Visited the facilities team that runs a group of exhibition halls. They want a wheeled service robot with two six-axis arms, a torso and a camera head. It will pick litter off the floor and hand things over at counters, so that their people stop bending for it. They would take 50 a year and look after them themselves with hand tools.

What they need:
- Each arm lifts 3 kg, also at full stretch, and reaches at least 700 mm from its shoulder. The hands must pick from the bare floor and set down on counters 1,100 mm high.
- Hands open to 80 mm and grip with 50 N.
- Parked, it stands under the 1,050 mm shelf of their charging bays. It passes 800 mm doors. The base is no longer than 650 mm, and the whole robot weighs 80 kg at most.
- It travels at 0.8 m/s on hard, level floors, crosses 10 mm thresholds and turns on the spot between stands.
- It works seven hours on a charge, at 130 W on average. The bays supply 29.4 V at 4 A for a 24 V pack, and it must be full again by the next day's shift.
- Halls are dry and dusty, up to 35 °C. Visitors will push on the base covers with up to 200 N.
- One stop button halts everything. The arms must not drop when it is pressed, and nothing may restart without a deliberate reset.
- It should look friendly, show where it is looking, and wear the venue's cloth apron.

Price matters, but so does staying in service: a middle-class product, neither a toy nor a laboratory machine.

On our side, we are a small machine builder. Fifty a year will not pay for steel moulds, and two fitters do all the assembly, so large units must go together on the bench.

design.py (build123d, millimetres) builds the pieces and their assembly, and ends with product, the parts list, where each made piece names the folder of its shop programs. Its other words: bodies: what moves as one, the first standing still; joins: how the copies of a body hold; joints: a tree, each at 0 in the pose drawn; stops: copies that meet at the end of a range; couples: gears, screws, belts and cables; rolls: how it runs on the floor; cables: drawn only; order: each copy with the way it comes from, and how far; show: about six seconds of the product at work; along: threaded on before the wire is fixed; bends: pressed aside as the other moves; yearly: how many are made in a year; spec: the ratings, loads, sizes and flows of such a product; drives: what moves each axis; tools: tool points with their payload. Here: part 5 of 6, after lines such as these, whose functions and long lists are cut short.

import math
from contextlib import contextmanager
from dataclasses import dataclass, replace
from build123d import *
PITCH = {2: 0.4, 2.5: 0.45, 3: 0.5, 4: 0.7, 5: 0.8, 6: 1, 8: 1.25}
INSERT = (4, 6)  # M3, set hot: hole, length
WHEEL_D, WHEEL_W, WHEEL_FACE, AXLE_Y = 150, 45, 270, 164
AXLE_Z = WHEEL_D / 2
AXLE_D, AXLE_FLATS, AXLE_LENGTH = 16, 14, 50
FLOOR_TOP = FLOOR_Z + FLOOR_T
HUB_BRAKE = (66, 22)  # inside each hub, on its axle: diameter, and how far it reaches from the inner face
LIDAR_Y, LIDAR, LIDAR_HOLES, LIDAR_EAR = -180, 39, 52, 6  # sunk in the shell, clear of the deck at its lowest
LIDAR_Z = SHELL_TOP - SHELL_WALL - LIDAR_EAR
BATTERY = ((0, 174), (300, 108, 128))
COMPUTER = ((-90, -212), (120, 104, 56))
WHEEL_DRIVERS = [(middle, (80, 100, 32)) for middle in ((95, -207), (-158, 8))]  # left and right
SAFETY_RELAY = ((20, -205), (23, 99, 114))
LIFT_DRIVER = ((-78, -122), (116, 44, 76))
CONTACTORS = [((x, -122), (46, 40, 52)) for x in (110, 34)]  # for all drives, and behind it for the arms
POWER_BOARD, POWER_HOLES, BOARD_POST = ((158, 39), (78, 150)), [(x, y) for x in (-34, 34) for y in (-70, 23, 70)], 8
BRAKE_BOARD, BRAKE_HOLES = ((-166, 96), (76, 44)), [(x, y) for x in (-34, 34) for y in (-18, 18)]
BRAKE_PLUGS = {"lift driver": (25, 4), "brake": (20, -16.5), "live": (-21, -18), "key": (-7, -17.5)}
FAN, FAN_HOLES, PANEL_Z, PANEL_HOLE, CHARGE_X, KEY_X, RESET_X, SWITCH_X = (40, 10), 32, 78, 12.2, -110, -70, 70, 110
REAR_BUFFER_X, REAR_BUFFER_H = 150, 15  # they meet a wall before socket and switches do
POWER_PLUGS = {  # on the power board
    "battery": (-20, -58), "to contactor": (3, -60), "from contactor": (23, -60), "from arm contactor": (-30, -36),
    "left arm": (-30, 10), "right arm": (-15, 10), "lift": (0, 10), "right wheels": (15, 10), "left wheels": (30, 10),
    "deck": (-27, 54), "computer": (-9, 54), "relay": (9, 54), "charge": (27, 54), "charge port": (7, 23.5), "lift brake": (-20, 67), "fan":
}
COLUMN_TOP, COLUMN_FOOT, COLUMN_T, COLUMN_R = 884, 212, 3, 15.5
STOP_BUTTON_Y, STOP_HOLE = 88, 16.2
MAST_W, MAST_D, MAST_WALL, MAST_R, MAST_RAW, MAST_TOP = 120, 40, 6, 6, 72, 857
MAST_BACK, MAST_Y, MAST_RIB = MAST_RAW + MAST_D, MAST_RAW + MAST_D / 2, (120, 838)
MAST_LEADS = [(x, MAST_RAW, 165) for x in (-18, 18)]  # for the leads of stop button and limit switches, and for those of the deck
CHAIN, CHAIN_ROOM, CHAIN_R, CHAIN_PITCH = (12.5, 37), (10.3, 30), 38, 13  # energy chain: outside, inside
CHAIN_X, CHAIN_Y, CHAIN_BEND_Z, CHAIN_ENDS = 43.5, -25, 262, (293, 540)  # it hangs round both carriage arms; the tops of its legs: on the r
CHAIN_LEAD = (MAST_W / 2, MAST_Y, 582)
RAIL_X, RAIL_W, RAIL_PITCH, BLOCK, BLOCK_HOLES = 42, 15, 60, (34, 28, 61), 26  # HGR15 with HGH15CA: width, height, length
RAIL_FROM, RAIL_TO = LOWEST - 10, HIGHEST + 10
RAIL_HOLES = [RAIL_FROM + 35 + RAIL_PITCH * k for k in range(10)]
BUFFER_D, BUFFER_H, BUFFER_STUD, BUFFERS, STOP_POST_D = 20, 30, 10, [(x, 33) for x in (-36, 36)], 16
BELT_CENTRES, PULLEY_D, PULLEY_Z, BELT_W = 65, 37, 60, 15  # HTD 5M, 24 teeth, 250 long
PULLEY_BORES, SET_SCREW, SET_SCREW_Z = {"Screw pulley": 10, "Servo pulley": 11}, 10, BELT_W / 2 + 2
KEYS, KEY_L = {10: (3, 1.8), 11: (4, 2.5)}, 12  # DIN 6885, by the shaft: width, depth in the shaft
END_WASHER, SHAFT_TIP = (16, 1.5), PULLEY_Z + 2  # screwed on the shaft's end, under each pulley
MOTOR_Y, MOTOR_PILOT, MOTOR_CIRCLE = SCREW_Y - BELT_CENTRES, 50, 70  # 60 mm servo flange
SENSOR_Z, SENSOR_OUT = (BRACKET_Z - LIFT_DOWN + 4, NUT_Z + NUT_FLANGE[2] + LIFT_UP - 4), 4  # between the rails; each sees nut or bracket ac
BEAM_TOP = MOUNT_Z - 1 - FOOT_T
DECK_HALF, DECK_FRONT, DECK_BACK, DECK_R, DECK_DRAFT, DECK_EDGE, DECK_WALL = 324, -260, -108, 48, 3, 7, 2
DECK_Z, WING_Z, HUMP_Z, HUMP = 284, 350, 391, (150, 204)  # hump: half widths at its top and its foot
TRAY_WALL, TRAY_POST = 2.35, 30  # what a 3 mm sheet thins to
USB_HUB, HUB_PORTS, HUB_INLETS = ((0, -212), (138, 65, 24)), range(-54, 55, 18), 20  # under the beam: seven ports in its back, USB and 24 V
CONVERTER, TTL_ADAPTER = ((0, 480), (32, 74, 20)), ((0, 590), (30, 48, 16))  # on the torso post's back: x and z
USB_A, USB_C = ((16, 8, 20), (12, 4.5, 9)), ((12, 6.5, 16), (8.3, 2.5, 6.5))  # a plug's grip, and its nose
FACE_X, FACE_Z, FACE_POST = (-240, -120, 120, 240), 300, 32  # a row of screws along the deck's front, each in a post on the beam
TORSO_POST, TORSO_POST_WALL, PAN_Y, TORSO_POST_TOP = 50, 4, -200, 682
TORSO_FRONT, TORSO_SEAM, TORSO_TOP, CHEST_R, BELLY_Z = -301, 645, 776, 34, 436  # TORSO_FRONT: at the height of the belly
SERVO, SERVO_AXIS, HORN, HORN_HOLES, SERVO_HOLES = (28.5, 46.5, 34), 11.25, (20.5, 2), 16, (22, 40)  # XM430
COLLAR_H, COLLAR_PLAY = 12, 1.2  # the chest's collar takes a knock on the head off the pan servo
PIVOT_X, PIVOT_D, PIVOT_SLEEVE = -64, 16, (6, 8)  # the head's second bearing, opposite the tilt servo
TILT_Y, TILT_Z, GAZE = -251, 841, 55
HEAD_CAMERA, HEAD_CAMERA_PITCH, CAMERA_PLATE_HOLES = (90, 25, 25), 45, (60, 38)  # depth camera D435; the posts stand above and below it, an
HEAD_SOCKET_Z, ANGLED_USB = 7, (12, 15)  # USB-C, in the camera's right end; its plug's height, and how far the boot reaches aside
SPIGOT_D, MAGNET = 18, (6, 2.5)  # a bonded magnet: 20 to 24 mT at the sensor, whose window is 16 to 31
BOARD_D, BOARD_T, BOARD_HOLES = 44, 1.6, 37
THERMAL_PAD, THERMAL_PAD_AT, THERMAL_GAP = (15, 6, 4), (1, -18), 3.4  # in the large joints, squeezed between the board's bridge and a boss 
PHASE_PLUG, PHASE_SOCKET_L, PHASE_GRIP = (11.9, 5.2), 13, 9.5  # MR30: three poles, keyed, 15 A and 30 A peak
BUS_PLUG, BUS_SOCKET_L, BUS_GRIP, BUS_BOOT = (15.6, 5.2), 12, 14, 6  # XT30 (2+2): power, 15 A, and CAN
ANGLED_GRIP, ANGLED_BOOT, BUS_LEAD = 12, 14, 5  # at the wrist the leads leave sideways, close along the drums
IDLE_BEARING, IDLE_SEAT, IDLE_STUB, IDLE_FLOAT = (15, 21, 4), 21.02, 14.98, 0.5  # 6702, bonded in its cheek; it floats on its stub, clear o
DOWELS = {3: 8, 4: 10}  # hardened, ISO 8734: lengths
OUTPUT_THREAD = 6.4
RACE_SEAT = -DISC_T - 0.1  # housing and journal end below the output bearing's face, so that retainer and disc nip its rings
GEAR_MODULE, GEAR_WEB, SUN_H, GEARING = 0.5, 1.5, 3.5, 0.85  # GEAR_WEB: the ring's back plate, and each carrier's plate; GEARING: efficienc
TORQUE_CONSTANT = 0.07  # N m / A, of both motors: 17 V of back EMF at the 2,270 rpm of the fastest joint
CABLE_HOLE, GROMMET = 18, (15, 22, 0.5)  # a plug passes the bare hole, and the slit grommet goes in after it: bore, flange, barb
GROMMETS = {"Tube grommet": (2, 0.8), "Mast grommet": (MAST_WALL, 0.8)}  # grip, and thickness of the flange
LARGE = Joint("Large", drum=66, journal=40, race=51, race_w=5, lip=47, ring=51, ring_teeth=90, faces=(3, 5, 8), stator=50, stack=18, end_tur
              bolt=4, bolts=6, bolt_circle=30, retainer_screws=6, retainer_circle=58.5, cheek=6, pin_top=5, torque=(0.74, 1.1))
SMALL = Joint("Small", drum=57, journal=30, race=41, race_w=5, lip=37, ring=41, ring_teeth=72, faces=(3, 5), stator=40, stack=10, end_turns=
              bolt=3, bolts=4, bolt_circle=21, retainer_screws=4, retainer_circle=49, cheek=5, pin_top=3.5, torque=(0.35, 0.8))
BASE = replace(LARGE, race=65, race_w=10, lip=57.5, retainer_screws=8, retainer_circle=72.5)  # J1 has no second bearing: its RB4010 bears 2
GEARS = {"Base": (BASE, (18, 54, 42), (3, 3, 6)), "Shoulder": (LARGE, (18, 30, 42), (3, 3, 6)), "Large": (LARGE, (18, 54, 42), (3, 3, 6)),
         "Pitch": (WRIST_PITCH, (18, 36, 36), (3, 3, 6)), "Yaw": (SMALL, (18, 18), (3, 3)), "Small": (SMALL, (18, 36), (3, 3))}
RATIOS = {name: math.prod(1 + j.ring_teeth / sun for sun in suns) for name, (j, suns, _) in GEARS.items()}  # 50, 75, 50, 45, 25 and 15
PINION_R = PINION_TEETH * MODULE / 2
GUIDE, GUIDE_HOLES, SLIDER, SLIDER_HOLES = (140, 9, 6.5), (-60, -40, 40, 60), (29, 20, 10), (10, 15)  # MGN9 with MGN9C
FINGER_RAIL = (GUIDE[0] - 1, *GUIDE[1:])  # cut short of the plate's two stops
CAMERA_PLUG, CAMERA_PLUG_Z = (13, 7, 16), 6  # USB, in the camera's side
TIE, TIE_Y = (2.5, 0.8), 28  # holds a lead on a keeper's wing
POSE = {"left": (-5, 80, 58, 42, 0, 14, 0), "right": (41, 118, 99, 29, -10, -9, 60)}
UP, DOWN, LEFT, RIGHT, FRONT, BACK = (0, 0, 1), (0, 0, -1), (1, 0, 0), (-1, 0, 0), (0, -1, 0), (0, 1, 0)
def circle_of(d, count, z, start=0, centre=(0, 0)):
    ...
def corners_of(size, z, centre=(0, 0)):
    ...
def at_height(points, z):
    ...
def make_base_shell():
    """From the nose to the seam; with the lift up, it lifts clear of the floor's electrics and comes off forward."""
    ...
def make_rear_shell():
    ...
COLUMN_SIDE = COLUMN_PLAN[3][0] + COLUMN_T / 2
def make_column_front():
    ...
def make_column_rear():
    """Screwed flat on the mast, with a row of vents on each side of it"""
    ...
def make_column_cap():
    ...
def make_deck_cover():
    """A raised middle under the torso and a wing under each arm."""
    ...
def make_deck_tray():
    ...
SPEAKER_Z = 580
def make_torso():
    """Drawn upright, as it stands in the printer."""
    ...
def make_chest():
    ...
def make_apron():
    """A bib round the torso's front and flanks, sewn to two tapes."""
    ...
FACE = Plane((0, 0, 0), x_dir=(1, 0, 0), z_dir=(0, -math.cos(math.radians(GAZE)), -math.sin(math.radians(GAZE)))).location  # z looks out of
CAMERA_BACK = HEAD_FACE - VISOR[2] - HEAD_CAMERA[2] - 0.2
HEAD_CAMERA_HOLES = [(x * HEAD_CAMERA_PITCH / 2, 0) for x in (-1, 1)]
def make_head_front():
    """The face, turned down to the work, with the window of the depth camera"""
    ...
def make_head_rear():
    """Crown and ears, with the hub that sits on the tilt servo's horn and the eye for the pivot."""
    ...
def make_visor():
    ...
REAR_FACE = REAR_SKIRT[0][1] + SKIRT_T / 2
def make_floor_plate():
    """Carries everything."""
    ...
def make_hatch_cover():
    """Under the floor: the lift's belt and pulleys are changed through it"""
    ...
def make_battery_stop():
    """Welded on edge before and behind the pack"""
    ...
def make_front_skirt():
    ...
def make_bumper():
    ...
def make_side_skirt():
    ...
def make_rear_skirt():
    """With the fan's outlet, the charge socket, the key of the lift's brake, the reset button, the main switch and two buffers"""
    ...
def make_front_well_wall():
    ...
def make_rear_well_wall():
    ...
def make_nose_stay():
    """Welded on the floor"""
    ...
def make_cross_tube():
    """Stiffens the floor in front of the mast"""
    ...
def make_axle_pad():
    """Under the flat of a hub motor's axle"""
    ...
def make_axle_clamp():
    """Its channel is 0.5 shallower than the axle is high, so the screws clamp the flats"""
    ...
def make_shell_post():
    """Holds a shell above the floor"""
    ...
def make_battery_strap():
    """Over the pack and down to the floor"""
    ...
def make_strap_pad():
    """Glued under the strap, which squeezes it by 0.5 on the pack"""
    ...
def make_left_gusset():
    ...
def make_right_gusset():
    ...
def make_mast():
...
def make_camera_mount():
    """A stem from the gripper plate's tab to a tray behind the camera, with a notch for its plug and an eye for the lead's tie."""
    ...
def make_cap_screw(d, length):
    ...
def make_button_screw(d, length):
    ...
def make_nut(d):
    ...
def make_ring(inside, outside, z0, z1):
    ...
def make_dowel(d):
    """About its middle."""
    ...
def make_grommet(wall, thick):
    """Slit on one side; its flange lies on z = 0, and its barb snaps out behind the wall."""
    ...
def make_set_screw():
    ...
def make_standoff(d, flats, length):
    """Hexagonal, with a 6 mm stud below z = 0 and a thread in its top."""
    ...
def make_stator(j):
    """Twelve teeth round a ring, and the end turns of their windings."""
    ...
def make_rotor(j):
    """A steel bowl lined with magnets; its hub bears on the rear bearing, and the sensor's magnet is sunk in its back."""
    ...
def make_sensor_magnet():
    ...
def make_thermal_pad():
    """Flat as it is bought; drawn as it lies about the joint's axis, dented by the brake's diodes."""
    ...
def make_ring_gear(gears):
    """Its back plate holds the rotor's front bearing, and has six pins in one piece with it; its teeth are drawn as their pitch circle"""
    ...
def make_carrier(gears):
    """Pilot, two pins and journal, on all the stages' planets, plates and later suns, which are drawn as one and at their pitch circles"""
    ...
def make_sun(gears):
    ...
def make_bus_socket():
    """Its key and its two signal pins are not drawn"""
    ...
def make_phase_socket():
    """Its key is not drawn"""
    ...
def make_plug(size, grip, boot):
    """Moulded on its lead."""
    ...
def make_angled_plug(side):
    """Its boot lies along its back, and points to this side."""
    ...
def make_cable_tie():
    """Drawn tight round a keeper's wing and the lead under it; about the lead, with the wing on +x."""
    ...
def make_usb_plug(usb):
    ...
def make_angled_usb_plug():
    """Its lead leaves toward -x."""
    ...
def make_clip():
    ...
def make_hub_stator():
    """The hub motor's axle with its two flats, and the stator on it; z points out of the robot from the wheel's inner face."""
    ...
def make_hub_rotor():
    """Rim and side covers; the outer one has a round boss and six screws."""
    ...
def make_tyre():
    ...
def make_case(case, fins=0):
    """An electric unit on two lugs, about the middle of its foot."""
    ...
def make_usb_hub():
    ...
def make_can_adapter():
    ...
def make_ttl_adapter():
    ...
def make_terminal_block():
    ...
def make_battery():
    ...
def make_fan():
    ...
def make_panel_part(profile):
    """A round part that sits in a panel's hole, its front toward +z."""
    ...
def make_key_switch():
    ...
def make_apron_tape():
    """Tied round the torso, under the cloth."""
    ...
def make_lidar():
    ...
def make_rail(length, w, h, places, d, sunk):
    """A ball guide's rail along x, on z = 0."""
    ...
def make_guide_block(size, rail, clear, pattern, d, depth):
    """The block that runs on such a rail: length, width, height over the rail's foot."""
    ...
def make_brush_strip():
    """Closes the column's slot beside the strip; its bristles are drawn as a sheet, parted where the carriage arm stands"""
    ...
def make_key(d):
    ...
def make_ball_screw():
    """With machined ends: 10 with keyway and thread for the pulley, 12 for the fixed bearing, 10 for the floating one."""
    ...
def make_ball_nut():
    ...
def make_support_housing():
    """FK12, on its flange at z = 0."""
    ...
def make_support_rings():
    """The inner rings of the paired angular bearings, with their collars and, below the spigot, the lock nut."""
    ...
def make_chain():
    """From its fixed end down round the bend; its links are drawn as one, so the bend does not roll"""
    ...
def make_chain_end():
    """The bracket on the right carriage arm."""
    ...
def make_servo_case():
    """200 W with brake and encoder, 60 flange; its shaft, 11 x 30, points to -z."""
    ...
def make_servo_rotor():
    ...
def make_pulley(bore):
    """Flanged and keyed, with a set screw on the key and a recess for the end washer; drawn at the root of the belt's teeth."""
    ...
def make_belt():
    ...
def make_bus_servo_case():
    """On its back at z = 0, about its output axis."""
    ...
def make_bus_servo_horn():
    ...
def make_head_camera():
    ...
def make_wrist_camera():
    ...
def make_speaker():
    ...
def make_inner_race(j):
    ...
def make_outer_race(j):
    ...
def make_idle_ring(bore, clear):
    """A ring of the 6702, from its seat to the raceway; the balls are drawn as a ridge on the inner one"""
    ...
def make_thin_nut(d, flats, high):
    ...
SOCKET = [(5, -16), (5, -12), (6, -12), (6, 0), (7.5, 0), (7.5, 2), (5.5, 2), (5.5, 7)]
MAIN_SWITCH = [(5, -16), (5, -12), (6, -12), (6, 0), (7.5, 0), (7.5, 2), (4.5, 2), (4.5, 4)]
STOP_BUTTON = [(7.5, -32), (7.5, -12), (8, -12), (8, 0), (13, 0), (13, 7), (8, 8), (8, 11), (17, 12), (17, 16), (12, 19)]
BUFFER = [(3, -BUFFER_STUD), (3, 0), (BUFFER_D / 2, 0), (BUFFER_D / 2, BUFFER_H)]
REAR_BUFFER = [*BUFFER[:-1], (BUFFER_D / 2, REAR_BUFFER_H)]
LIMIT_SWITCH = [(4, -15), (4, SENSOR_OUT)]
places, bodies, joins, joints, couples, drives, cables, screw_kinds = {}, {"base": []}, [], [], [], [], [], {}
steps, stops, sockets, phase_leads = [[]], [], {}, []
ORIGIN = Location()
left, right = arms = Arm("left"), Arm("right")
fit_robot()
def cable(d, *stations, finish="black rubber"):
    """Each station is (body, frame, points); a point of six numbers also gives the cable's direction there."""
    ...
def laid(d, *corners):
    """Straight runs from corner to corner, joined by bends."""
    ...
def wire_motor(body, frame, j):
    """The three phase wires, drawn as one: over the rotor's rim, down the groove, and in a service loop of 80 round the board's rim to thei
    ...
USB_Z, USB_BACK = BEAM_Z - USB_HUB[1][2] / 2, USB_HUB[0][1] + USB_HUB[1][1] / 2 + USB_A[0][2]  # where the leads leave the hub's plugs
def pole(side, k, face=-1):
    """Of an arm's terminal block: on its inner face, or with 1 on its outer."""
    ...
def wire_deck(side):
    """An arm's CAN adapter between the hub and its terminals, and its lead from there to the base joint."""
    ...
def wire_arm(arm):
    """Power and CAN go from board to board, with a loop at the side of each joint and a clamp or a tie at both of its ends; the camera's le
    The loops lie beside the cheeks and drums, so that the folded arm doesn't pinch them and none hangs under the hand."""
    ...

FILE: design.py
def wire_base():
    run = lambda d, *corners, finish="black rubber": cable(d, ("base", ORIGIN, laid(d, *corners)), finish=finish)
    top = lambda case, dx=0, dy=0: (case[0][0] + dx, case[0][1] + dy, FLOOR_TOP + case[1][2])
    plug = lambda board, at, dx=0, dy=0: (board[0][0] + at[0] + dx, board[0][1] + at[1] + dy, FLOOR_TOP + BOARD_POST + BOARD_T + 12)
    outlet, brake = lambda name, *shift: plug(POWER_BOARD, POWER_PLUGS[name], *shift), lambda name: plug(BRAKE_BOARD, BRAKE_PLUGS[name])
    rise, drop = lambda p, z: [p, (*p[:2], z)], lambda p, z: [(*p[:2], z), p]
    face = lambda case, side: case[0][0] + side * case[1][0] / 2
    (left_driver, right_driver), (main, for_arms), axle_end = WHEEL_DRIVERS, CONTACTORS, WHEEL_FACE - WHEEL_W - AXLE_LENGTH
    pack_front, pack_back = (BATTERY[0][1] + side * BATTERY[1][1] / 2 for side in (-1, 1))
    # Power
    for x, y, dx, finish in ((79, -4, -5.5, "black rubber"), (90, 6, 5.5, "red rubber")):
        run(7, (x, pack_front, 108), (x, y, 108), *drop(outlet("battery", dx), 108 + 6 * (dx > 0)), finish=finish)
    for name, dx in (("to contactor", -12), ("from contactor", 12)):
        run(7, *rise(outlet(name), 140), *drop(top(main, dx, 6), 140), finish="red rubber")
    run(6, *rise(top(main, 12, -10), 132), *drop(top(for_arms, 12, -10), 132), finish="red rubber")
    run(6, *rise(top(for_arms, -12, 6), 134), *drop(outlet("from arm contactor"), 134), finish="red rubber")
    run(7, *rise(outlet("left wheels"), 112), (191, -20, 112), (188, -140, 118), *drop(top(left_driver, 28, 15), 120))
    run(7, *rise(outlet("right wheels"), 152), (171, -72, 152), (-150, -72, 152), *drop(top(right_driver, -12, -15), 152))
    run(5, *rise(outlet("lift"), 100), (171, -6, 100), (171, -93, 100), (12, -93, 100), (0, -112, 124), (face(LIFT_DRIVER, 1), -112, 124))
    run(4, *rise(outlet("computer"), 180), (140, -150, 180), *drop(top(COMPUTER, 30, 44), 180))
    run(3, *rise(outlet("relay"), 186), (150, -190, 186), *drop(top(SAFETY_RELAY, 0, 5), 186))
    run(4, *rise(outlet("charge port"), 104), (158, 82, 104), (158, 99, 104), (145, 112, 104), (145, pack_front, 104), finish="red rubber")
    run(3, *rise(outlet("lift brake"), 194), (122, 124, 194), (-140, 124, 194), (-178, 90, 160), *drop(brake("live"), 110))
    run(4, (CHARGE_X, REAR_FACE - 14, PANEL_Z + 5), (CHARGE_X, 238, 110), (185, 238, 110), *drop(outlet("charge"), 110), finish="red rubber")
    run(2.5, (FAN[0] / 2, REAR_FACE - 7, 92), (176, 246, 92), (176, 196, 118), *drop(outlet("fan"), 118))
    run(2.5, (SWITCH_X, REAR_FACE - 16, PANEL_Z), (SWITCH_X, pack_back, PANEL_Z))
    # Motors
    axle = lambda x, y: [(x * (axle_end + 10), y * AXLE_Y, AXLE_Z), (x * (axle_end - 20), y * AXLE_Y, AXLE_Z)]
    run(5, axle(1, -1)[0], (face(left_driver, 1), -AXLE_Y, AXLE_Z))
    run(5, *axle(1, 1), (158, AXLE_Y, 196), (166, -60, 196), *drop(top(left_driver, 10, 30), 196))
    run(5, *axle(-1, 1), (-156, AXLE_Y, 125), *drop(top(right_driver, 0, 32), 125))
    run(5, *axle(-1, -1), (-154, -AXLE_Y, 128), (-145, -110, 128), *drop(top(right_driver, 12, -28), 128))
    run(7, *rise(top(LIFT_DRIVER, 4), 178), (-74, MOTOR_Y, 178), (-30, MOTOR_Y, 178))
    run(6, *rise(top(LIFT_DRIVER, -14, 8), 166), *drop(brake("lift driver"), 166))
    run(3, *rise(brake("brake"), 140), (-80, MOTOR_Y, 190), (-30, MOTOR_Y, 190))
    run(2.5, (KEY_X, REAR_FACE - 15, PANEL_Z + 5), (KEY_X, 242, 125), (-182, 238, 125), (-182, 110, 125), *drop(brake("key"), 125))
    # Stop circuit, CAN and sensors
    run(2.5, (RESET_X, REAR_FACE - 14, PANEL_Z + 5), (RESET_X, 246, 125), (RESET_X, 232, 204), (RESET_X + 4, -150, 204), *drop(top(SAFETY_RELAY, 0, -10), 204))
    for contactor, y, z, dx in ((main, -176, 104, -12), (for_arms, -166, 96, 12)):
        run(3, (face(SAFETY_RELAY, 1), y, z), (contactor[0][0] + dx, y, z), (contactor[0][0] + dx, contactor[0][1] - contactor[1][1] / 2, z))
    run(3, (face(SAFETY_RELAY, -1), -230, 100), (face(COMPUTER, 1), -230, 100))
    run(3, (face(SAFETY_RELAY, -1), -165, 120), (-6, -165, 120), (-6, -132, 120), (face(LIFT_DRIVER, 1), -132, 120))
    run(3, (-100, COMPUTER[0][1] + COMPUTER[1][1] / 2, 95), (-100, LIFT_DRIVER[0][1] - LIFT_DRIVER[1][1] / 2, 95))
    run(3, *rise(top(LIFT_DRIVER, -47, 12), 145), *drop(top(right_driver, 30, -20), 145))
    run(3, *rise(top(right_driver, 28, -42), 107), (-110, -70, 107), (146, -70, 107), (146, -163, 107), *drop(top(left_driver, 25, 44), 107))
    run(3, *rise(top(COMPUTER, 30, 22), 196), *drop((0, LIDAR_Y - 10, LIDAR_Z), 196))
    (x, _, z), behind = MAST_LEADS[0], MAST_BACK - MAST_WALL - 8
    out_of_mast = lambda a, b: [(x + a, behind - b, z + b), (x + a, 18 - a, z + b), (-48 + a, 18 - a, z + b)]
    run(3, (0, STOP_BUTTON_Y, COLUMN_TOP - 32), (0, STOP_BUTTON_Y, 836), (x - 2.5, behind + 2, 790), *out_of_mast(-2.5, -2), (-50.5, -45, z - 2), (-54, -95, 190), *drop(top(SAFETY_RELAY, 0, 38), 190))
    for height, a, b in zip(SENSOR_Z, (2.5, 0), (-2, 2.5)):
        run(3, (0, MAST_RAW + 15, height), (0, behind + 3, height), (x + a, behind - b, height - 45), *out_of_mast(a, b), *drop(top(LIFT_DRIVER, 30 + 4 * a, 4 * b), z + b))
    # To the deck: in a ring through the mast's holes, one above another on the chain's bracket, side by side in the chain, and one above another in the right carriage arm's window
    (x, _, z), (_, side_y, side_z), (hub_x, inlet_y) = MAST_LEADS[1], CHAIN_LEAD, (USB_HUB[1][0] / 2, USB_HUB[0][1] + HUB_INLETS)
    core = lambda name, dy, high: rise(outlet(name, 0, dy), high)
    to_pole = lambda side, k, y: [(side * (113 + 4 * k), y, 270), (side * (131 + 5 * k), pole(side, k)[1], 282), pole(side, k)]
    feeds = [(4, 195, "red rubber", core("right arm", -2.5, 140), to_pole(-1, 3, -150)), (4, 135, "black rubber", core("right arm", 2.5, 152), to_pole(-1, 2, -155)),
             (4.5, 255, "black rubber", [*rise(top(COMPUTER, 45, 40), 150), (-20, -150, 150), (70, -80, 168), (110, -22, 146), (112, 14, 148)], [(-106, -160, 270), (-106, inlet_y, USB_Z), (-hub_x - USB_C[0][2], inlet_y, USB_Z)]),
             (3.5, 75, "black rubber", [*rise(outlet("deck"), 150), (122, 60, 172)], [(90, -160, 270), (90, inlet_y, USB_Z), (hub_x, inlet_y, USB_Z)]),
             (4, 315, "black rubber", core("left arm", -2.5, 136), to_pole(1, 2, -155)), (4, 15, "red rubber", core("left arm", 2.5, 148), to_pole(1, 3, -150))]
    for k, (d, angle, finish, source, end) in enumerate(feeds):
        (a, b, _), rank = circle_of(9.8, 1, 0, angle)[0], 4.9 * (k - 2.5)
        lane, stack, high, down, hole = CHAIN_Y + rank, side_z - rank, 331 + rank, 1.3 * rank, (side_y - b, side_z - a)
        fixed = laid(d, *source, (92, 18.5 + 0.8 * a, z + b), (x + a, 18.5 + 0.8 * a, z + b), (x + a, behind - 1 - b, z + b), (x + a, *hole), (83 - b, *hole), (73, 26, stack), (46, 1, stack), (CHAIN_X, lane, stack - 20), (CHAIN_X, lane, CHAIN_BEND_Z))
        chain = [(CHAIN_X * math.cos(t), lane, CHAIN_BEND_Z - CHAIN_X * math.sin(t), -math.sin(t), 0, -math.cos(t)) for t in map(math.radians, (45, 90, 135, 180))]
        moving = laid(d, (-CHAIN_X, lane, CHAIN_ENDS[0] - 4), (-CHAIN_X, lane, high), (-32, -57, high), (-29, -72, high), (down, -120, high), (down, -120, 270), (down, end[0][1], 270), *end)
        cable(d, ("base", ORIGIN, fixed + chain), ("carriage", ORIGIN, moving), finish=finish)


def wire_head():
    """From the hub and the right arm's terminals up the back of the torso post, and through the slot in the neck."""
    post = lambda x: laid(3, (x, USB_BACK, USB_Z), (x, -129, USB_Z), (x, -129, 345), (x, -146, 395), (x, -146, 500))
    case_end, face = PAN_Y + SERVO[1] - SERVO_AXIS, Pos(0, TILT_Y, TILT_Z) * FACE
    neck = lambda x: ("neck", ORIGIN, [(x, PAN_Y + 17.5, TORSO_TOP - COLLAR_H - 4, *UP), (x, PAN_Y + 17, TORSO_TOP + 6, *UP), (2 * x, PAN_Y + 10, TORSO_TOP + 30), (3 * x, TILT_Y + 48, TILT_Z - 16)])
    (_, converter), (_, adapter), y = CONVERTER[0], TTL_ADAPTER[0], POST_BACK + TTL_ADAPTER[1][2] / 2
    low, high = (lambda case, side=side: case[0][1] + side * case[1][1] / 2 for side in (-1, 1))
    x, plus, z = pole(-1, 3)
    cable(4, ("carriage", ORIGIN, laid(4, (x, plus - 5, z + 3), (-142, plus - 5, z + 3), (-142, -129, z + 3), (-70, -129, 378), (-8, -125, 378), (-8, y, 412), (-8, y, low(CONVERTER)))))
    cable(4, ("carriage", ORIGIN, laid(4, (0, y, high(CONVERTER)), (0, y, low(TTL_ADAPTER)))))
    cable(3, ("carriage", ORIGIN, [*post(HUB_PORTS[4]), (44, -160, adapter - 40), (45, y, adapter - 13, *UP), (TTL_ADAPTER[1][0] / 2 + USB_C[0][2], y, adapter, *RIGHT)]))
    cable(3, ("carriage", ORIGIN, [(-4, y, high(TTL_ADAPTER), *UP), (-8, -148, 675), (-5, case_end + 14, 700), (-4, case_end, 708, *FRONT)]))
    cable(3, ("carriage", ORIGIN, [*post(HUB_PORTS[2]), (-34, -180, SPEAKER_Z - 10), (-38, -218, SPEAKER_Z), (-25, -234, SPEAKER_Z, 1, -0.3, 0)]))
    cable(2.5, ("carriage", ORIGIN, [(4, y, high(TTL_ADAPTER), *UP), (5, -148, 675), (5, -140, 720), (3, -164, 738)]), neck(1.5), ("neck", ORIGIN, [(10, TILT_Y + 47, TILT_Z + 2), (22, TILT_Y + 35.5, TILT_Z + 6, 0.4, -1, 0)]))
    boot = (-HEAD_CAMERA[0] / 2 - ANGLED_USB[0] / 2, -ANGLED_USB[1], CAMERA_BACK + HEAD_SOCKET_Z, *BACK)
    cable(2.5, ("carriage", ORIGIN, [*post(HUB_PORTS[3]), (-1, -143, 675), (-1, -138, 724), (-1, -164, 742)]), neck(-1.5), ("neck", ORIGIN, [(-13, TILT_Y + 41, TILT_Z - 2)]), ("head", face, [(-27, -27, -9), (-41, -37, 10), (-49, -29, 25), boot]))


for arm in arms:
    wire_deck(arm.hand_side)
    wire_arm(arm)
wire_base()
wire_head()
for motor_room in phase_leads:
    wire_motor(*motor_room)


# ================================================================ the pieces
def made(names, material, finish, **more):
    return {name: {"folder": name.lower().replace(" ", "_"), "material": material, "finish": finish, **more} for name in names.split(", ")}


def bought(name, finish=None, grams=None, *threads, **more):
    return {"bought": name, **({"finish": finish} if finish else {}), **({"grams": grams} if grams else {}), **({"threads": [t for some in threads for t in some]} if threads else {}), **more}


def thread(d, points, depth, male=False, pitch=None):
    """Threads from points along z."""
    return [{"male": male, "d": d, "pitch": pitch or PITCH[d], "from": list(p), "to": [p[0], p[1], p[2] + depth]} for p in points]


def standoff(d, length):
    return bought(f"hexagon standoff M{d} x {length:g}, male and female", "zinc steel", None, thread(d, [(0, 0, 0)], -6, True), thread(d, [(0, 0, length)], -min(length - 1, 9)))


def gear_set(name, grams):
    j, suns, _ = GEARS[name]
    title = f"{len(suns)}-stage planetary gear set {RATIOS[name]:.1f}:1, module {GEAR_MODULE}, {'flanged ' * (j is BASE)}ring {j.ring} with {j.ring_teeth} teeth, suns {', '.join(map(str, suns))}, case-hardened"
    return {f"{name} ring gear": bought(title, "steel", grams[0]), f"{name} sun": bought(title, "steel", 1.3),
            f"{name} planet carrier": bought(title, "steel", grams[1], thread(j.bolt, j.output_holes(RACE_SEAT), -OUTPUT_THREAD))}


def motor(j, watts, grams):
    (rated, peak), amps = j.torque, lambda torque: f"{torque} N m at {torque / TORQUE_CONSTANT:.1f} A"
    title = f"frameless outrunner motor {j.stator}{j.stack}, 24 V {watts} W at 2,300 rpm, rated {amps(rated)}, peak {amps(peak)}"
    return {f"{j.name} stator": bought(title, "copper", grams[0]), f"{j.name} rotor": bought(title, "steel", grams[1])}


def output_bearing(name, j, grams):
    title = f"crossed roller bearing {j.journal} x {j.race} x {j.race_w}, sealed"
    return {f"{name} output bearing inner": bought(title, "steel", grams[0]), f"{name} output bearing outer": bought(title, "steel", grams[1])}


AL, STEEL, WHITE, BLACK, DARK = "aluminium 6061-T6", "mild steel S235", "#e9eaf0 plastic", "#17171a anodised", "#303034 paint"
HUB, LIFT_GUIDE, FINGER_GUIDE = "hub servo motor 24 V 100 W with encoder and 5 N m power-off brake, 150 mm tyre", "linear guide HGR15 with HGH15CA blocks", "linear guide MGN9 with MGN9C blocks"
BALL_SCREW, SUPPORT = "ball screw 16 x 10 with flanged nut", "screw support FK12, paired angular contact bearings"
LIFT_SERVO, HEAD_SERVO = "servo motor 24 V 200 W, 0.64 N m, with brake and absolute encoder", "bus servo XM430 12 V, 4.1 N m stall, absolute encoder"
ENERGY_CHAIN = f"energy chain {CHAIN_ROOM[0]} x {CHAIN_ROOM[1]}, bend radius {CHAIN_R}, with both end brackets and their tie combs"
PIECES = {
    **made("Floor plate, Front skirt, Rear skirt, Side skirt, Front well wall, Rear well wall, Nose stay, Cross tube, Battery stop, Battery strap, Hatch cover, Left gusset, Right gusset, Chain bracket", STEEL, DARK),
    **made("Nut bar", STEEL, "zinc steel"),
    **made("Bumper, Strap pad, Shoulder pad, Finger pad", "rubber", "#2c2c30 rubber"),
    **made("Base shell, Rear shell, Deck cover, Deck tray", "ABS", WHITE),
    **made("Column front, Column rear", "ABS", "#d4d5da plastic"),
    **made("Column cap", "PA12", "#d4d5da paint"),
    **made("Torso, Chest, Neck, Head front, Head rear", "PA12", "#e9eaf0 paint"),
    **made("Post cap, Finger, Camera mount, Lead clamp, Clamp pad, Plug keeper", "PA12", "black plastic"),
    **made("Apron", "fabric", "#d8bfa4 fabric"),
    **made("Visor", "acrylic", "clear"),
    **made("Axle pad, Axle clamp, Shell post, Stop post, Mast, Drive plate, Top plate, Carriage, Nut bracket, Beam, Torso post, Large disc, Small disc", AL, "aluminium"),
    **made("Camera plate, Forearm inlay", "aluminium 5052-H32", "aluminium"),
    **made("Slot strip", "aluminium 5052-H32", BLACK),
    **made("Carriage arm, Base housing, Arm housing, Pitch housing, Wrist housing, Gripper housing, Large retainer, Small retainer, Base cover, Arm cover, Pitch cover", AL, BLACK),
    **made("Wrist cover", AL, "#55565e anodised"),
    **made("Arm foot, Shoulder base, Shoulder drive cheek, Shoulder idle cheek, Upper arm, Elbow drive cheek, Elbow idle cheek, Elbow block, Forearm", AL, BLACK),
    **made("Wrist drive cheek, Wrist idle cheek, Yaw mount, Roll bracket, Tool plate, Gripper plate", AL, BLACK),
    **made("Large shaft, Small shaft, Pinion", "steel C45", "steel"),
    **made("Rack", "brass C360", "nickel"),
    **made("Driver board, Power board, Brake board", "FR4", "green"),
    **motor(LARGE, 180, (135, 55)), **motor(SMALL, 85, (58, 30)),
    **output_bearing("Base", BASE, (68, 90)), **output_bearing("Large", LARGE, (12, 15)), **output_bearing("Small", SMALL, (9, 12)),
    **gear_set("Base", (115, 235)), **gear_set("Shoulder", (98, 190)), **gear_set("Large", (98, 195)),
    **gear_set("Pitch", (50, 92)), **gear_set("Yaw", (42, 72)), **gear_set("Small", (42, 72)),
    "Bus socket": bought("socket XT30 (2+2), side entry, 15 A and two signals", "black plastic", 2),
    "Phase socket": bought("socket MR30, side entry, three poles, 15 A", "yellow plastic", 1.5), "Phase plug": bought("plug MR30, on the three wires of a stator", "yellow plastic", 1),
    "Bus plug": bought("plug XT30 (2+2), moulded on its lead", "black plastic", 3), "End plug": bought("plug XT30 (2+2) with a 120 ohm CAN terminator", "black plastic", 2),
    **{f"{side.title()} angled plug": bought(f"plug XT30 (2+2), moulded on its lead, angled {side}", "black plastic", 3) for side in ("left", "right")},
    "Cable tie": bought(f"cable tie {TIE[0]} x 100", "black plastic", 0.2, material="PA6", flexible=True),
    "Camera plug": bought("USB 3 plug, moulded on its lead", "black plastic", 3), "Cable clip": bought("self-adhesive cable clip for a 3 mm lead", "black plastic", 1, material="PA6"),
    "Rotor bearing inner": bought("BEARING 686"), "Rotor bearing outer": bought("BEARING 686"),
    "Top bearing inner": bought("BEARING 6000"), "Top bearing outer": bought("BEARING 6000"),
    "Idle bearing inner": bought("ball bearing 6702-2RS, 15 x 21 x 4", "steel", 1.4), "Idle bearing outer": bought("ball bearing 6702-2RS, 15 x 21 x 4", "steel", 2),
    "Sensor magnet": bought(f"bonded NdFeB magnet {MAGNET[0]} x {MAGNET[1]}, magnetised diametrically, Br 0.72 T", "dark grey paint", 0.4),
    "Thermal pad": bought("self-adhesive thermal pad {} x {} x {}, soft insulating gap filler, 6 W/mK".format(*THERMAL_PAD), "grey rubber", 1.1, material="silicone"),
    "Energy chain": bought(ENERGY_CHAIN, "black plastic", 70, material="PA6"), "Chain end": bought(ENERGY_CHAIN, "black plastic", 5, material="PA6"),
    "Hub stator": bought(HUB, "steel", 1250), "Hub brake": bought(HUB, "steel", 280), "Hub rotor": bought(HUB, "#5a5b62 paint", 950), "Tyre": bought(HUB, "black rubber", 300, material="rubber"),
    "Lift rail": bought(LIFT_GUIDE, "steel", 850), "Lift block": bought(LIFT_GUIDE, "steel", 180, thread(4, corners_of((BLOCK_HOLES, BLOCK_HOLES), BLOCK[1]), -5)),
    "Finger rail": bought(FINGER_GUIDE, "steel", 53), "Finger slider": bought(FINGER_GUIDE, "steel", 16, thread(3, corners_of(SLIDER_HOLES, SLIDER[2]), -3)),
    "Ball screw": bought(BALL_SCREW, "steel", 1100, thread(4, [(0, 0, SHAFT_TIP)], 11)), "Ball nut": bought(BALL_SCREW, "steel", 230),
    "Screw support": bought(SUPPORT, "blackened steel", 190), "Screw support rings": bought(SUPPORT, "steel", 60),
    "Lift servo": bought(LIFT_SERVO, "black paint", 1100), "Lift servo rotor": bought(LIFT_SERVO, "steel", 300, thread(4, [(0, 0, -30)], 11)),
    **{name: bought(f"timing pulley HTD 5M, 24 teeth, bore {bore} with keyway", "aluminium", 50, [{"male": False, "d": 4, "pitch": PITCH[4], "from": [PULLEY_D / 2, 0, SET_SCREW_Z], "to": [bore / 2, 0, SET_SCREW_Z]}])
       for name, bore in PULLEY_BORES.items()},
    **{f"Key {wide}": bought(f"parallel key DIN 6885 A, {wide} x {wide} x {KEY_L}", "steel") for wide, _ in KEYS.values()},
    "End washer": bought(f"shaft end washer 4.3 x {END_WASHER[0]} x {END_WASHER[1]}", "zinc steel"),
    "Brush strip": bought("self-adhesive nylon brush strip 25 x 1.5", "black plastic", 16, material="PA6", flexible=True),
    "Belt": bought("timing belt HTD 250-5M-15", "black rubber", 14, material="rubber"),
    "Buffer": bought(f"rubber buffer {BUFFER_D} x {BUFFER_H} with M6 stud", "black rubber", 16, thread(6, [(0, 0, 0)], -BUFFER_STUD, True)),
    "Rear buffer": bought(f"rubber buffer {BUFFER_D} x {REAR_BUFFER_H} with M6 stud", "black rubber", 10, thread(6, [(0, 0, 0)], -BUFFER_STUD, True)),
    "Limit switch": bought("inductive proximity switch M8 x 1, flush, range 2 on any metal, 24 V", "steel", 6, thread(8, [(0, 0, SENSOR_OUT)], -19, True, 1)),
    "Switch nut": bought("ISO4035 M8x1"),
    "Head servo": bought(HEAD_SERVO, "black plastic", 76, thread(2.5, servo_holes(0), 5)),
    "Head servo horn": bought(HEAD_SERVO, "aluminium", 6, thread(2, circle_of(HORN_HOLES, 2, SERVO[2] + HORN[1]), -1 - HORN[1])),
    "Head camera": bought("depth camera D435, USB 5 V 2 W", "#222226 plastic", 72, thread(3, at_height(HEAD_CAMERA_HOLES, 0), 4.5)),
    "Wrist camera": bought("depth camera D405, USB 5 V 1.6 W", "#3a3a40 plastic", 58, thread(3, at_height(WRIST_CAMERA_HOLES, 0), 4.5)),
    "Lidar": bought("scanning lidar, USB 5 V 1 W", "black plastic", 47, thread(3, [(x * LIDAR_HOLES / 2, 0, 0) for x in (-1, 1)], LIDAR_EAR)),
    "Speaker": bought("speaker with microphone, USB 5 V 3 W", "black plastic", 45),
    "Battery": bought("lithium battery pack 24 V 40 Ah with 60 A fuse, protection board, separate charge port and thermistor", "#27456e plastic", 7000),
    "Computer": bought("embedded computer 24 V 60 W with CAN, USB and radio", "dark grey paint", 1100),
    "Wheel driver": bought("two-channel hub servo driver 24 V, 15 A each, with brake outputs and stop input, CAN", "black paint", 380),
    "Lift driver": bought("servo driver 24 V 25 A with brake output, stop input and regeneration clamp, CAN", "black paint", 400),
    "Contactor": bought("DC contactor 100 A with precharge and mirror contact, 24 V coil with suppressor", "black plastic", 220),
    "Safety relay": bought("two-channel safety relay 24 V with monitored reset, instant outputs and outputs delayed by 1.5 s", "#d9b021 plastic", 190),
    "Reset button": bought("momentary push switch, 12 mm, 24 V 2 A", "chrome", 10, thread(12, [(0, 0, 0)], -12, True, 1)),
    "Converter": bought("DC converter 24 V to 12 V 5 A, short-circuit proof", "aluminium", 110),
    "Fan": bought("fan 40 x 10, 24 V 1.5 W", "black plastic", 14),
    "Main switch": bought("latching push switch, 12 mm, 24 V 2 A", "chrome", 10, thread(12, [(0, 0, 0)], -12, True, 1)),
    "Brake key switch": bought("key switch, 12 mm, spring return, two make contacts, 30 V 1 A inductive", "chrome", 18, thread(12, [(0, 0, 0)], -12, True, 1)),
    "Apron tape": bought("cotton band 12 x 0.5", "#d8bfa4 fabric", 2, material="fabric", flexible=True),
    "Charge socket": bought("charge socket GX12, 2 pins, 5 A", "chrome", 9, thread(12, [(0, 0, 0)], -12, True, 1)),
    "Socket nut": bought("ring nut M12 x 1", "chrome", 2, thread(12, [(0, 0, 0)], 3, False, 1)),
    "Stop button": bought("latching emergency stop switch, 16 mm, two break contacts, 24 V 3 A", "#8c3a24 plastic", 22, thread(16, [(0, 0, 0)], -12, True, 1)),
    "Button nut": bought("ring nut M16 x 1", "black plastic", 1, thread(16, [(0, 0, 0)], 4, False, 1)),
    "Board post": standoff(3, BOARD_POST), "Deck post": standoff(4, WING_Z - DECK_WALL - BEAM_TOP), "Tray post": standoff(4, TRAY_POST), "Face post": standoff(3, FACE_POST),
    "Cover post": standoff(4, COLUMN_SIDE - COLUMN_T - MAST_W / 2),
    **{f"Dowel {d}": bought(f"hardened dowel ISO 8734, {d} x {length}", "steel", material="bearing steel 100Cr6") for d, length in DOWELS.items()},
    **{name: bought(f"slit rubber grommet for a {CABLE_HOLE} hole, grip {wall}", "black rubber", 0.6, material="rubber") for name, (wall, _) in GROMMETS.items()},
    "Pivot sleeve": bought(f"steel spacer {PIVOT_SLEEVE[0]} x {PIVOT_SLEEVE[1]}, for M3", "steel"),
    "USB hub": bought("industrial USB 3 hub, seven ports of 5 V 0.9 A, supply 9 to 36 V", "dark grey paint", 280),
    "CAN adapter": bought("isolated USB to CAN adapter with 120 ohm terminator, USB 5 V 0.5 W", "black plastic", 25),
    "TTL adapter": bought("USB adapter for a TTL servo bus, with 12 V 5 A feed-through and two ports", "black plastic", 20),
    "Terminal block": bought("feed-through spring terminal block with flanges, four poles, 2.5 mm2, 24 A", "grey plastic", 20),
    "USB-A plug": bought("USB 3 plug, type A, moulded on its lead", "black plastic", 5), "USB-C plug": bought("USB 3 plug, type C, moulded on its lead", "black plastic", 3),
    "Head camera plug": bought("angled USB 3 plug, type C, moulded on its lead", "black plastic", 3),
    "Insert M3": bought(f"INSERT M3x{INSERT[1]}"), "Set screw": bought(f"ISO4026 M4x{SET_SCREW}"),
    "Lock nut M3": bought("ISO10511 M3"), "Nut M4": bought("ISO4032 M4"), "Lock nut M6": bought("ISO7040 M6"),
    **{name: bought(f"{'ISO4762' if kind == 'Cap' else 'ISO7380'} M{d}x{length}", "blackened steel") for name, (kind, d, length) in screw_kinds.items()},
}


def pose(arm, *angles, opening=None):
    move = {arm(f"J{k + 1}"): q - now for k, (q, now) in enumerate(zip(angles, POSE[arm.side]))}
    return move if opening is None else {**move, arm("grip"): math.degrees((opening - arm.opening) / 2 / PINION_R)}


def copies(piece, shape):
    return [place * shape for place in places[piece]]


if __name__ == "__main__":
    assembly = Compound(children=[
        *copies("Floor plate", make_floor_plate()),  # Floor plate
        *copies("Front skirt", make_front_skirt()),  # Front skirt
        *copies("Rear skirt", make_rear_skirt()),  # Rear skirt
        *copies("Side skirt", make_side_skirt()),  # Side skirt
        *copies("Cross tube", make_cross_tube()),  # Cross tube
        *copies("Battery stop", make_battery_stop()),  # Battery stop
        *copies("Front well wall", make_front_well_wall()),  # Front well wall
        *copies("Rear well wall", make_rear_well_wall()),  # Rear well wall
        *copies("Nose stay", make_nose_stay()),  # Nose stay
        *copies("Bumper", make_bumper()),  # Bumper
        *copies("Axle pad", make_axle_pad()),  # Axle pad
        *copies("Hub stator", make_hub_stator()),  # Hub stator
        *copies("Hub brake", make_ring(AXLE_D, HUB_BRAKE[0], 5.7, HUB_BRAKE[1])),  # Hub brake
        *copies("Hub rotor", make_hub_rotor()),  # Hub rotor
        *copies("Tyre", make_tyre()),  # Tyre
        *copies("Axle clamp", make_axle_clamp()),  # Axle clamp
        *copies("Fan", make_fan()),  # Fan
        *copies("Lock nut M3", make_nut(3)),  # Lock nut M3
        *copies("Charge socket", make_panel_part(SOCKET)),  # Charge socket
        *copies("Socket nut", make_ring(12, 17, 0, 3)),  # Socket nut
        *copies("Main switch", make_panel_part(MAIN_SWITCH)),  # Main switch
        *copies("Brake key switch", make_key_switch()),  # Brake key switch
        *copies("Reset button", make_panel_part(MAIN_SWITCH)),  # Reset button
        *copies("Rear buffer", make_panel_part(REAR_BUFFER)),  # Rear buffer
        *copies("Computer", make_case(COMPUTER, 9)),  # Computer
        *copies("Wheel driver", make_case(WHEEL_DRIVERS[0], 6)),  # Wheel driver
        *copies("Lift driver", make_case(LIFT_DRIVER, 8)),  # Lift driver
        *copies("Contactor", make_case(CONTACTORS[0])),  # Contactor
        *copies("Safety relay", make_case(SAFETY_RELAY)),  # Safety relay
        *copies("Board post", make_standoff(3, 5.5, BOARD_POST)),  # Board post
        *copies("Power board", make_power_board()),  # Power board
        *copies("Brake board", make_brake_board()),  # Brake board
        *copies("Mast", make_mast()),  # Mast
        *copies("Mast grommet", make_grommet(*GROMMETS["Mast grommet"])),  # Mast grommet
        *copies("Lift rail", make_rail(RAIL_TO - RAIL_FROM, RAIL_W, RAIL_W, [z - (RAIL_FROM + RAIL_TO) / 2 for z in RAIL_HOLES], 4, 5)),  # Lift rail
        *copies("Lift block", make_guide_block((BLOCK[2], *BLOCK[:2]), (RAIL_W, RAIL_W), 4.3, (BLOCK_HOLES, BLOCK_HOLES), 4, 5)),  # Lift block
        *copies("Limit switch", make_panel_part(LIMIT_SWITCH)),  # Limit switch
        *copies("Switch nut", make_thin_nut(8, 13, 4)),  # Switch nut
        *copies("Carriage", make_carriage()),  # Carriage
        *copies("Drive plate", make_drive_plate()),  # Drive plate
        *copies("Screw support", make_support_housing()),  # Screw support
        *copies("Screw support rings", make_support_rings()),  # Screw support rings
        *copies("Lift servo", make_servo_case()),  # Lift servo
        *copies("Lift servo rotor", make_servo_rotor()),  # Lift servo rotor
        *copies("Nut M4", make_nut(4)),  # Nut M4
        *copies("Stop post", make_stop_post()),  # Stop post
        *copies("Buffer", make_panel_part(BUFFER)),  # Buffer
        *copies("Nut bracket", make_nut_bracket()),  # Nut bracket
        *copies("Ball screw", make_ball_screw()),  # Ball screw
        *copies("Ball nut", make_ball_nut()),  # Ball nut
        *copies("Top bearing inner", make_ring(10, 15.1, 0, 8)),  # Top bearing inner
        *copies("Top bearing outer", make_ring(15.2, 26, 0, 8)),  # Top bearing outer
        *copies("Top plate", make_top_plate()),  # Top plate
        *copies("Energy chain", make_chain()),  # Energy chain
        *copies("Chain end", make_chain_end()),  # Chain end
        *copies("Chain bracket", make_chain_bracket()),  # Chain bracket
        *copies("Key 3", make_key(10)),  # Key 3
        *copies("Key 4", make_key(11)),  # Key 4
        *copies("End washer", make_ring(4.3, END_WASHER[0], -END_WASHER[1], 0)),  # End washer
        *copies("Screw pulley", make_pulley(PULLEY_BORES["Screw pulley"])),  # Screw pulley
        *copies("Set screw", make_set_screw()),  # Set screw
        *copies("Servo pulley", make_pulley(PULLEY_BORES["Servo pulley"])),  # Servo pulley
        *copies("Belt", make_belt()),  # Belt
        *copies("Slot strip", make_slot_strip()),  # Slot strip
        *copies("Brush strip", make_brush_strip()),  # Brush strip
        *copies("Nut bar", make_nut_bar()),  # Nut bar
        *copies("Left gusset", make_left_gusset()),  # Left gusset
        *copies("Right gusset", make_right_gusset()),  # Right gusset
        *copies("Hatch cover", make_hatch_cover()),  # Hatch cover
        *copies("Battery", make_battery()),  # Battery
        *copies("Battery strap", make_battery_strap()),  # Battery strap
        *copies("Strap pad", make_strap_pad()),  # Strap pad
        *copies("Shell post", make_shell_post()),  # Shell post
        *copies("Base shell", make_base_shell()),  # Base shell
        *copies("Rear shell", make_rear_shell()),  # Rear shell
        *copies("Lidar", make_lidar()),  # Lidar
        *copies("Beam", make_beam()),  # Beam

        *copies("Carriage arm", make_carriage_arm()),  # Carriage arm
        *copies("USB hub", make_usb_hub()),  # USB hub
        *copies("CAN adapter", make_can_adapter()),  # CAN adapter
        *copies("Terminal block", make_terminal_block()),  # Terminal block
        *copies("TTL adapter", make_ttl_adapter()),  # TTL adapter
        *copies("USB-A plug", make_usb_plug(USB_A)),  # USB-A plug
        *copies("USB-C plug", make_usb_plug(USB_C)),  # USB-C plug
        *copies("Converter", make_case(CONVERTER, 2)),  # Converter
        *copies("Torso post", make_torso_post()),  # Torso post
        *copies("Lock nut M6", make_nut(6)),  # Lock nut M6
        *copies("Base housing", make_base_housing()),  # Base housing
        *copies("Dowel 3", make_dowel(3)),  # Dowel 3
        *copies("Large shaft", make_large_shaft()),  # Large shaft
        *copies("Rotor bearing inner", make_ring(6, 8.2, 0, 5)),  # Rotor bearing inner
        *copies("Rotor bearing outer", make_ring(8.3, 13, 0, 5)),  # Rotor bearing outer
        *copies("Large stator", make_stator(LARGE)),  # Large stator
        *copies("Large rotor", make_rotor(LARGE)),  # Large rotor
        *copies("Sensor magnet", make_sensor_magnet()),  # Sensor magnet
        *copies("Thermal pad", make_thermal_pad()),  # Thermal pad
        *copies("Base ring gear", make_ring_gear("Base")),  # Base ring gear
        *copies("Base sun", make_sun("Base")),  # Base sun
        *copies("Base planet carrier", make_carrier("Base")),  # Base planet carrier
        *copies("Base output bearing inner", make_inner_race(BASE)),  # Base output bearing inner
        *copies("Base output bearing outer", make_outer_race(BASE)),  # Base output bearing outer
        *copies("Large ring gear", make_ring_gear("Large")),  # Large ring gear
        *copies("Large sun", make_sun("Large")),  # Large sun
        *copies("Large planet carrier", make_carrier("Large")),  # Large planet carrier
        *copies("Large output bearing inner", make_inner_race(LARGE)),  # Large output bearing inner
        *copies("Large output bearing outer", make_outer_race(LARGE)),  # Large output bearing outer
        *copies("Large disc", make_large_disc()),  # Large disc
        *copies("Arm foot", make_arm_foot()),  # Arm foot
        *copies("Base cover", make_base_cover()),  # Base cover
        *copies("Driver board", make_driver_board()),  # Driver board
        *copies("Bus socket", make_bus_socket()),  # Bus socket
        *copies("Phase socket", make_phase_socket()),  # Phase socket
        *copies("Phase plug", make_plug(PHASE_PLUG, PHASE_GRIP, 0)),  # Phase plug
        *copies("Bus plug", make_plug(BUS_PLUG, BUS_GRIP, BUS_BOOT)),  # Bus plug
        *copies("End plug", make_plug(BUS_PLUG, ANGLED_GRIP, 0)),  # End plug
        *copies("Left angled plug", make_angled_plug(1)),  # Left angled plug
        *copies("Right angled plug", make_angled_plug(-1)),  # Right angled plug
        *copies("Plug keeper", make_plug_keeper()),  # Plug keeper
        *copies("Cable tie", make_cable_tie()),  # Cable tie
        *copies("Lead clamp", make_lead_clamp()),  # Lead clamp
        *copies("Clamp pad", make_clamp_pad()),  # Clamp pad
        *copies("Deck post", make_standoff(4, 7, WING_Z - DECK_WALL - BEAM_TOP)),  # Deck post
        *copies("Tray post", make_standoff(4, 7, TRAY_POST)),  # Tray post
        *copies("Face post", make_standoff(3, 5.5, FACE_POST)),  # Face post
        *copies("Deck cover", make_deck_cover()),  # Deck cover
        *copies("Deck tray", make_deck_tray()),  # Deck tray
        *copies("Cover post", make_standoff(4, 7, COLUMN_SIDE - COLUMN_T - MAST_W / 2)),  # Cover post
        *copies("Column front", make_column_front()),  # Column front
        *copies("Column rear", make_column_rear()),  # Column rear
        *copies("Column cap", make_column_cap()),  # Column cap
        *copies("Stop button", make_panel_part(STOP_BUTTON)),  # Stop button
        *copies("Button nut", make_ring(16, 21, 0, 4)),  # Button nut
        *copies("Post cap", make_post_cap()),  # Post cap
        *copies("Insert M3", make_ring(3, INSERT[0], -INSERT[1], 0)),  # Insert M3
        *copies("Head servo", make_bus_servo_case()),  # Head servo
        *copies("Head servo horn", make_bus_servo_horn()),  # Head servo horn
        *copies("Speaker", make_speaker()),  # Speaker
        *copies("Torso", make_torso()),  # Torso
        *copies("Chest", make_chest()),  # Chest
        *copies("Apron tape", make_apron_tape()),  # Apron tape
        *copies("Apron", make_apron()),  # Apron
        *copies("Neck", make_neck()),  # Neck
        *copies("Head rear", make_head_rear()),  # Head rear
        *copies("Pivot sleeve", make_ring(3.2, PIVOT_SLEEVE[0], 0, PIVOT_SLEEVE[1])),  # Pivot sleeve
        *copies("Head front", make_head_front()),  # Head front
        *copies("Visor", make_visor()),  # Visor
        *copies("Camera plate", make_camera_plate()),  # Camera plate
        *copies("Head camera", make_head_camera()),  # Head camera
        *copies("Head camera plug", make_angled_usb_plug()),  # Head camera plug
        *copies("Shoulder base", make_shoulder_base()),  # Shoulder base
        *copies("Shoulder pad", make_shoulder_pad()),  # Shoulder pad
        *copies("Dowel 4", make_dowel(4)),  # Dowel 4
        *copies("Upper arm", make_upper_arm()),  # Upper arm
        *copies("Tube grommet", make_grommet(*GROMMETS["Tube grommet"])),  # Tube grommet
        *copies("Arm housing", make_arm_housing()),  # Arm housing
        *copies("Shoulder ring gear", make_ring_gear("Shoulder")),  # Shoulder ring gear
        *copies("Shoulder sun", make_sun("Shoulder")),  # Shoulder sun
        *copies("Shoulder planet carrier", make_carrier("Shoulder")),  # Shoulder planet carrier
        *copies("Large retainer", make_large_retainer()),  # Large retainer
        *copies("Arm cover", make_arm_cover()),  # Arm cover
        *copies("Shoulder drive cheek", make_shoulder_drive_cheek()),  # Shoulder drive cheek
        *copies("Elbow drive cheek", make_elbow_drive_cheek()),  # Elbow drive cheek
        *copies("Forearm", make_forearm()),  # Forearm
        *copies("Elbow block", make_elbow_block()),  # Elbow block
        *copies("Pitch housing", make_pitch_housing()),  # Pitch housing
        *copies("Small shaft", make_small_shaft()),  # Small shaft
        *copies("Small stator", make_stator(SMALL)),  # Small stator
        *copies("Small rotor", make_rotor(SMALL)),  # Small rotor
        *copies("Pitch ring gear", make_ring_gear("Pitch")),  # Pitch ring gear
        *copies("Pitch sun", make_sun("Pitch")),  # Pitch sun
        *copies("Pitch planet carrier", make_carrier("Pitch")),  # Pitch planet carrier
        *copies("Small output bearing inner", make_inner_race(SMALL)),  # Small output bearing inner
        *copies("Small output bearing outer", make_outer_race(SMALL)),  # Small output bearing outer
        *copies("Small disc", make_small_disc()),  # Small disc
        *copies("Small retainer", make_small_retainer()),  # Small retainer
        *copies("Pitch cover", make_pitch_cover()),  # Pitch cover
        *copies("Forearm inlay", make_forearm_inlay()),  # Forearm inlay
        *copies("Elbow idle cheek", make_elbow_idle_cheek()),  # Elbow idle cheek
        *copies("Idle bearing inner", make_idle_ring(IDLE_BEARING[0], 0)),  # Idle bearing inner
        *copies("Idle bearing outer", make_idle_ring(IDLE_BEARING[1], 0.02)),  # Idle bearing outer
        *copies("Wrist drive cheek", make_wrist_drive_cheek()),  # Wrist drive cheek
        *copies("Wrist housing", make_wrist_housing()),  # Wrist housing
        *copies("Yaw ring gear", make_ring_gear("Yaw")),  # Yaw ring gear
        *copies("Yaw sun", make_sun("Yaw")),  # Yaw sun
        *copies("Yaw planet carrier", make_carrier("Yaw")),  # Yaw planet carrier
        *copies("Yaw mount", make_yaw_mount()),  # Yaw mount
        *copies("Wrist cover", make_wrist_cover()),  # Wrist cover
        *copies("Cable clip", make_clip()),  # Cable clip
        *copies("Roll bracket", make_roll_bracket()),  # Roll bracket
        *copies("Small ring gear", make_ring_gear("Small")),  # Small ring gear
        *copies("Small sun", make_sun("Small")),  # Small sun
        *copies("Small planet carrier", make_carrier("Small")),  # Small planet carrier
        *copies("Tool plate", make_tool_plate()),  # Tool plate
        *copies("Gripper housing", make_gripper_housing()),  # Gripper housing
        *copies("Gripper plate", make_gripper_plate()),  # Gripper plate
        *copies("Pinion", make_pinion()),  # Pinion
        *copies("Finger rail", make_rail(*FINGER_RAIL, GUIDE_HOLES, 3, 3.5)),  # Finger rail
        *copies("Finger slider", make_guide_block(SLIDER, GUIDE[1:], 2, SLIDER_HOLES, 3, 3)),  # Finger slider
        *copies("Finger", make_finger()),  # Finger
        *copies("Rack", make_rack()),  # Rack
        *copies("Finger pad", make_finger_pad()),  # Finger pad
        *copies("Camera mount", make_camera_mount()),  # Camera mount
        *copies("Wrist camera", make_wrist_camera()),  # Wrist camera
        *copies("Camera plug", make_plug(CAMERA_PLUG, CAMERA_PLUG[2], 4)),  # Camera plug
        *copies("Wrist idle cheek", make_wrist_idle_cheek()),  # Wrist idle cheek
        *copies("Shoulder idle cheek", make_shoulder_idle_cheek()),  # Shoulder idle cheek
        *copies("Button screw M2.5x8", make_button_screw(2.5, 8)),  # Button screw M2.5x8
        *copies("Button screw M3x4", make_button_screw(3, 4)),  # Button screw M3x4
        *copies("Button screw M3x5", make_button_screw(3, 5)),  # Button screw M3x5
        *copies("Button screw M3x6", make_button_screw(3, 6)),  # Button screw M3x6
        *copies("Button screw M3x8", make_button_screw(3, 8)),  # Button screw M3x8
        *copies("Button screw M3x10", make_button_screw(3, 10)),  # Button screw M3x10
        *copies("Button screw M3x12", make_button_screw(3, 12)),  # Button screw M3x12
        *copies("Button screw M3x16", make_button_screw(3, 16)),  # Button screw M3x16
        *copies("Button screw M3x18", make_button_screw(3, 18)),  # Button screw M3x18
        *copies("Button screw M4x6", make_button_screw(4, 6)),  # Button screw M4x6
        *copies("Button screw M4x8", make_button_screw(4, 8)),  # Button screw M4x8
        *copies("Button screw M4x10", make_button_screw(4, 10)),  # Button screw M4x10
        *copies("Button screw M4x12", make_button_screw(4, 12)),  # Button screw M4x12
        *copies("Button screw M4x16", make_button_screw(4, 16)),  # Button screw M4x16
        *copies("Button screw M4x25", make_button_screw(4, 25)),  # Button screw M4x25
        *copies("Button screw M5x8", make_button_screw(5, 8)),  # Button screw M5x8
        *copies("Button screw M5x16", make_button_screw(5, 16)),  # Button screw M5x16
        *copies("Cap screw M2x6", make_cap_screw(2, 6)),  # Cap screw M2x6
        *copies("Cap screw M2x20", make_cap_screw(2, 20)),  # Cap screw M2x20
        *copies("Cap screw M2.5x8", make_cap_screw(2.5, 8)),  # Cap screw M2.5x8
        *copies("Cap screw M2.5x10", make_cap_screw(2.5, 10)),  # Cap screw M2.5x10
        *copies("Cap screw M3x8", make_cap_screw(3, 8)),  # Cap screw M3x8
        *copies("Cap screw M3x10", make_cap_screw(3, 10)),  # Cap screw M3x10
        *copies("Cap screw M3x12", make_cap_screw(3, 12)),  # Cap screw M3x12
        *copies("Cap screw M3x14", make_cap_screw(3, 14)),  # Cap screw M3x14
        *copies("Cap screw M3x16", make_cap_screw(3, 16)),  # Cap screw M3x16
        *copies("Cap screw M4x16", make_cap_screw(4, 16)),  # Cap screw M4x16
        *copies("Cap screw M4x20", make_cap_screw(4, 20)),  # Cap screw M4x20
        *copies("Cap screw M5x16", make_cap_screw(5, 16)),  # Cap screw M5x16
        *copies("Cap screw M5x20", make_cap_screw(5, 20)),  # Cap screw M5x20
        *copies("Cap screw M6x10", make_cap_screw(6, 10)),  # Cap screw M6x10
        *copies("Cap screw M6x12", make_cap_screw(6, 12)),  # Cap screw M6x12
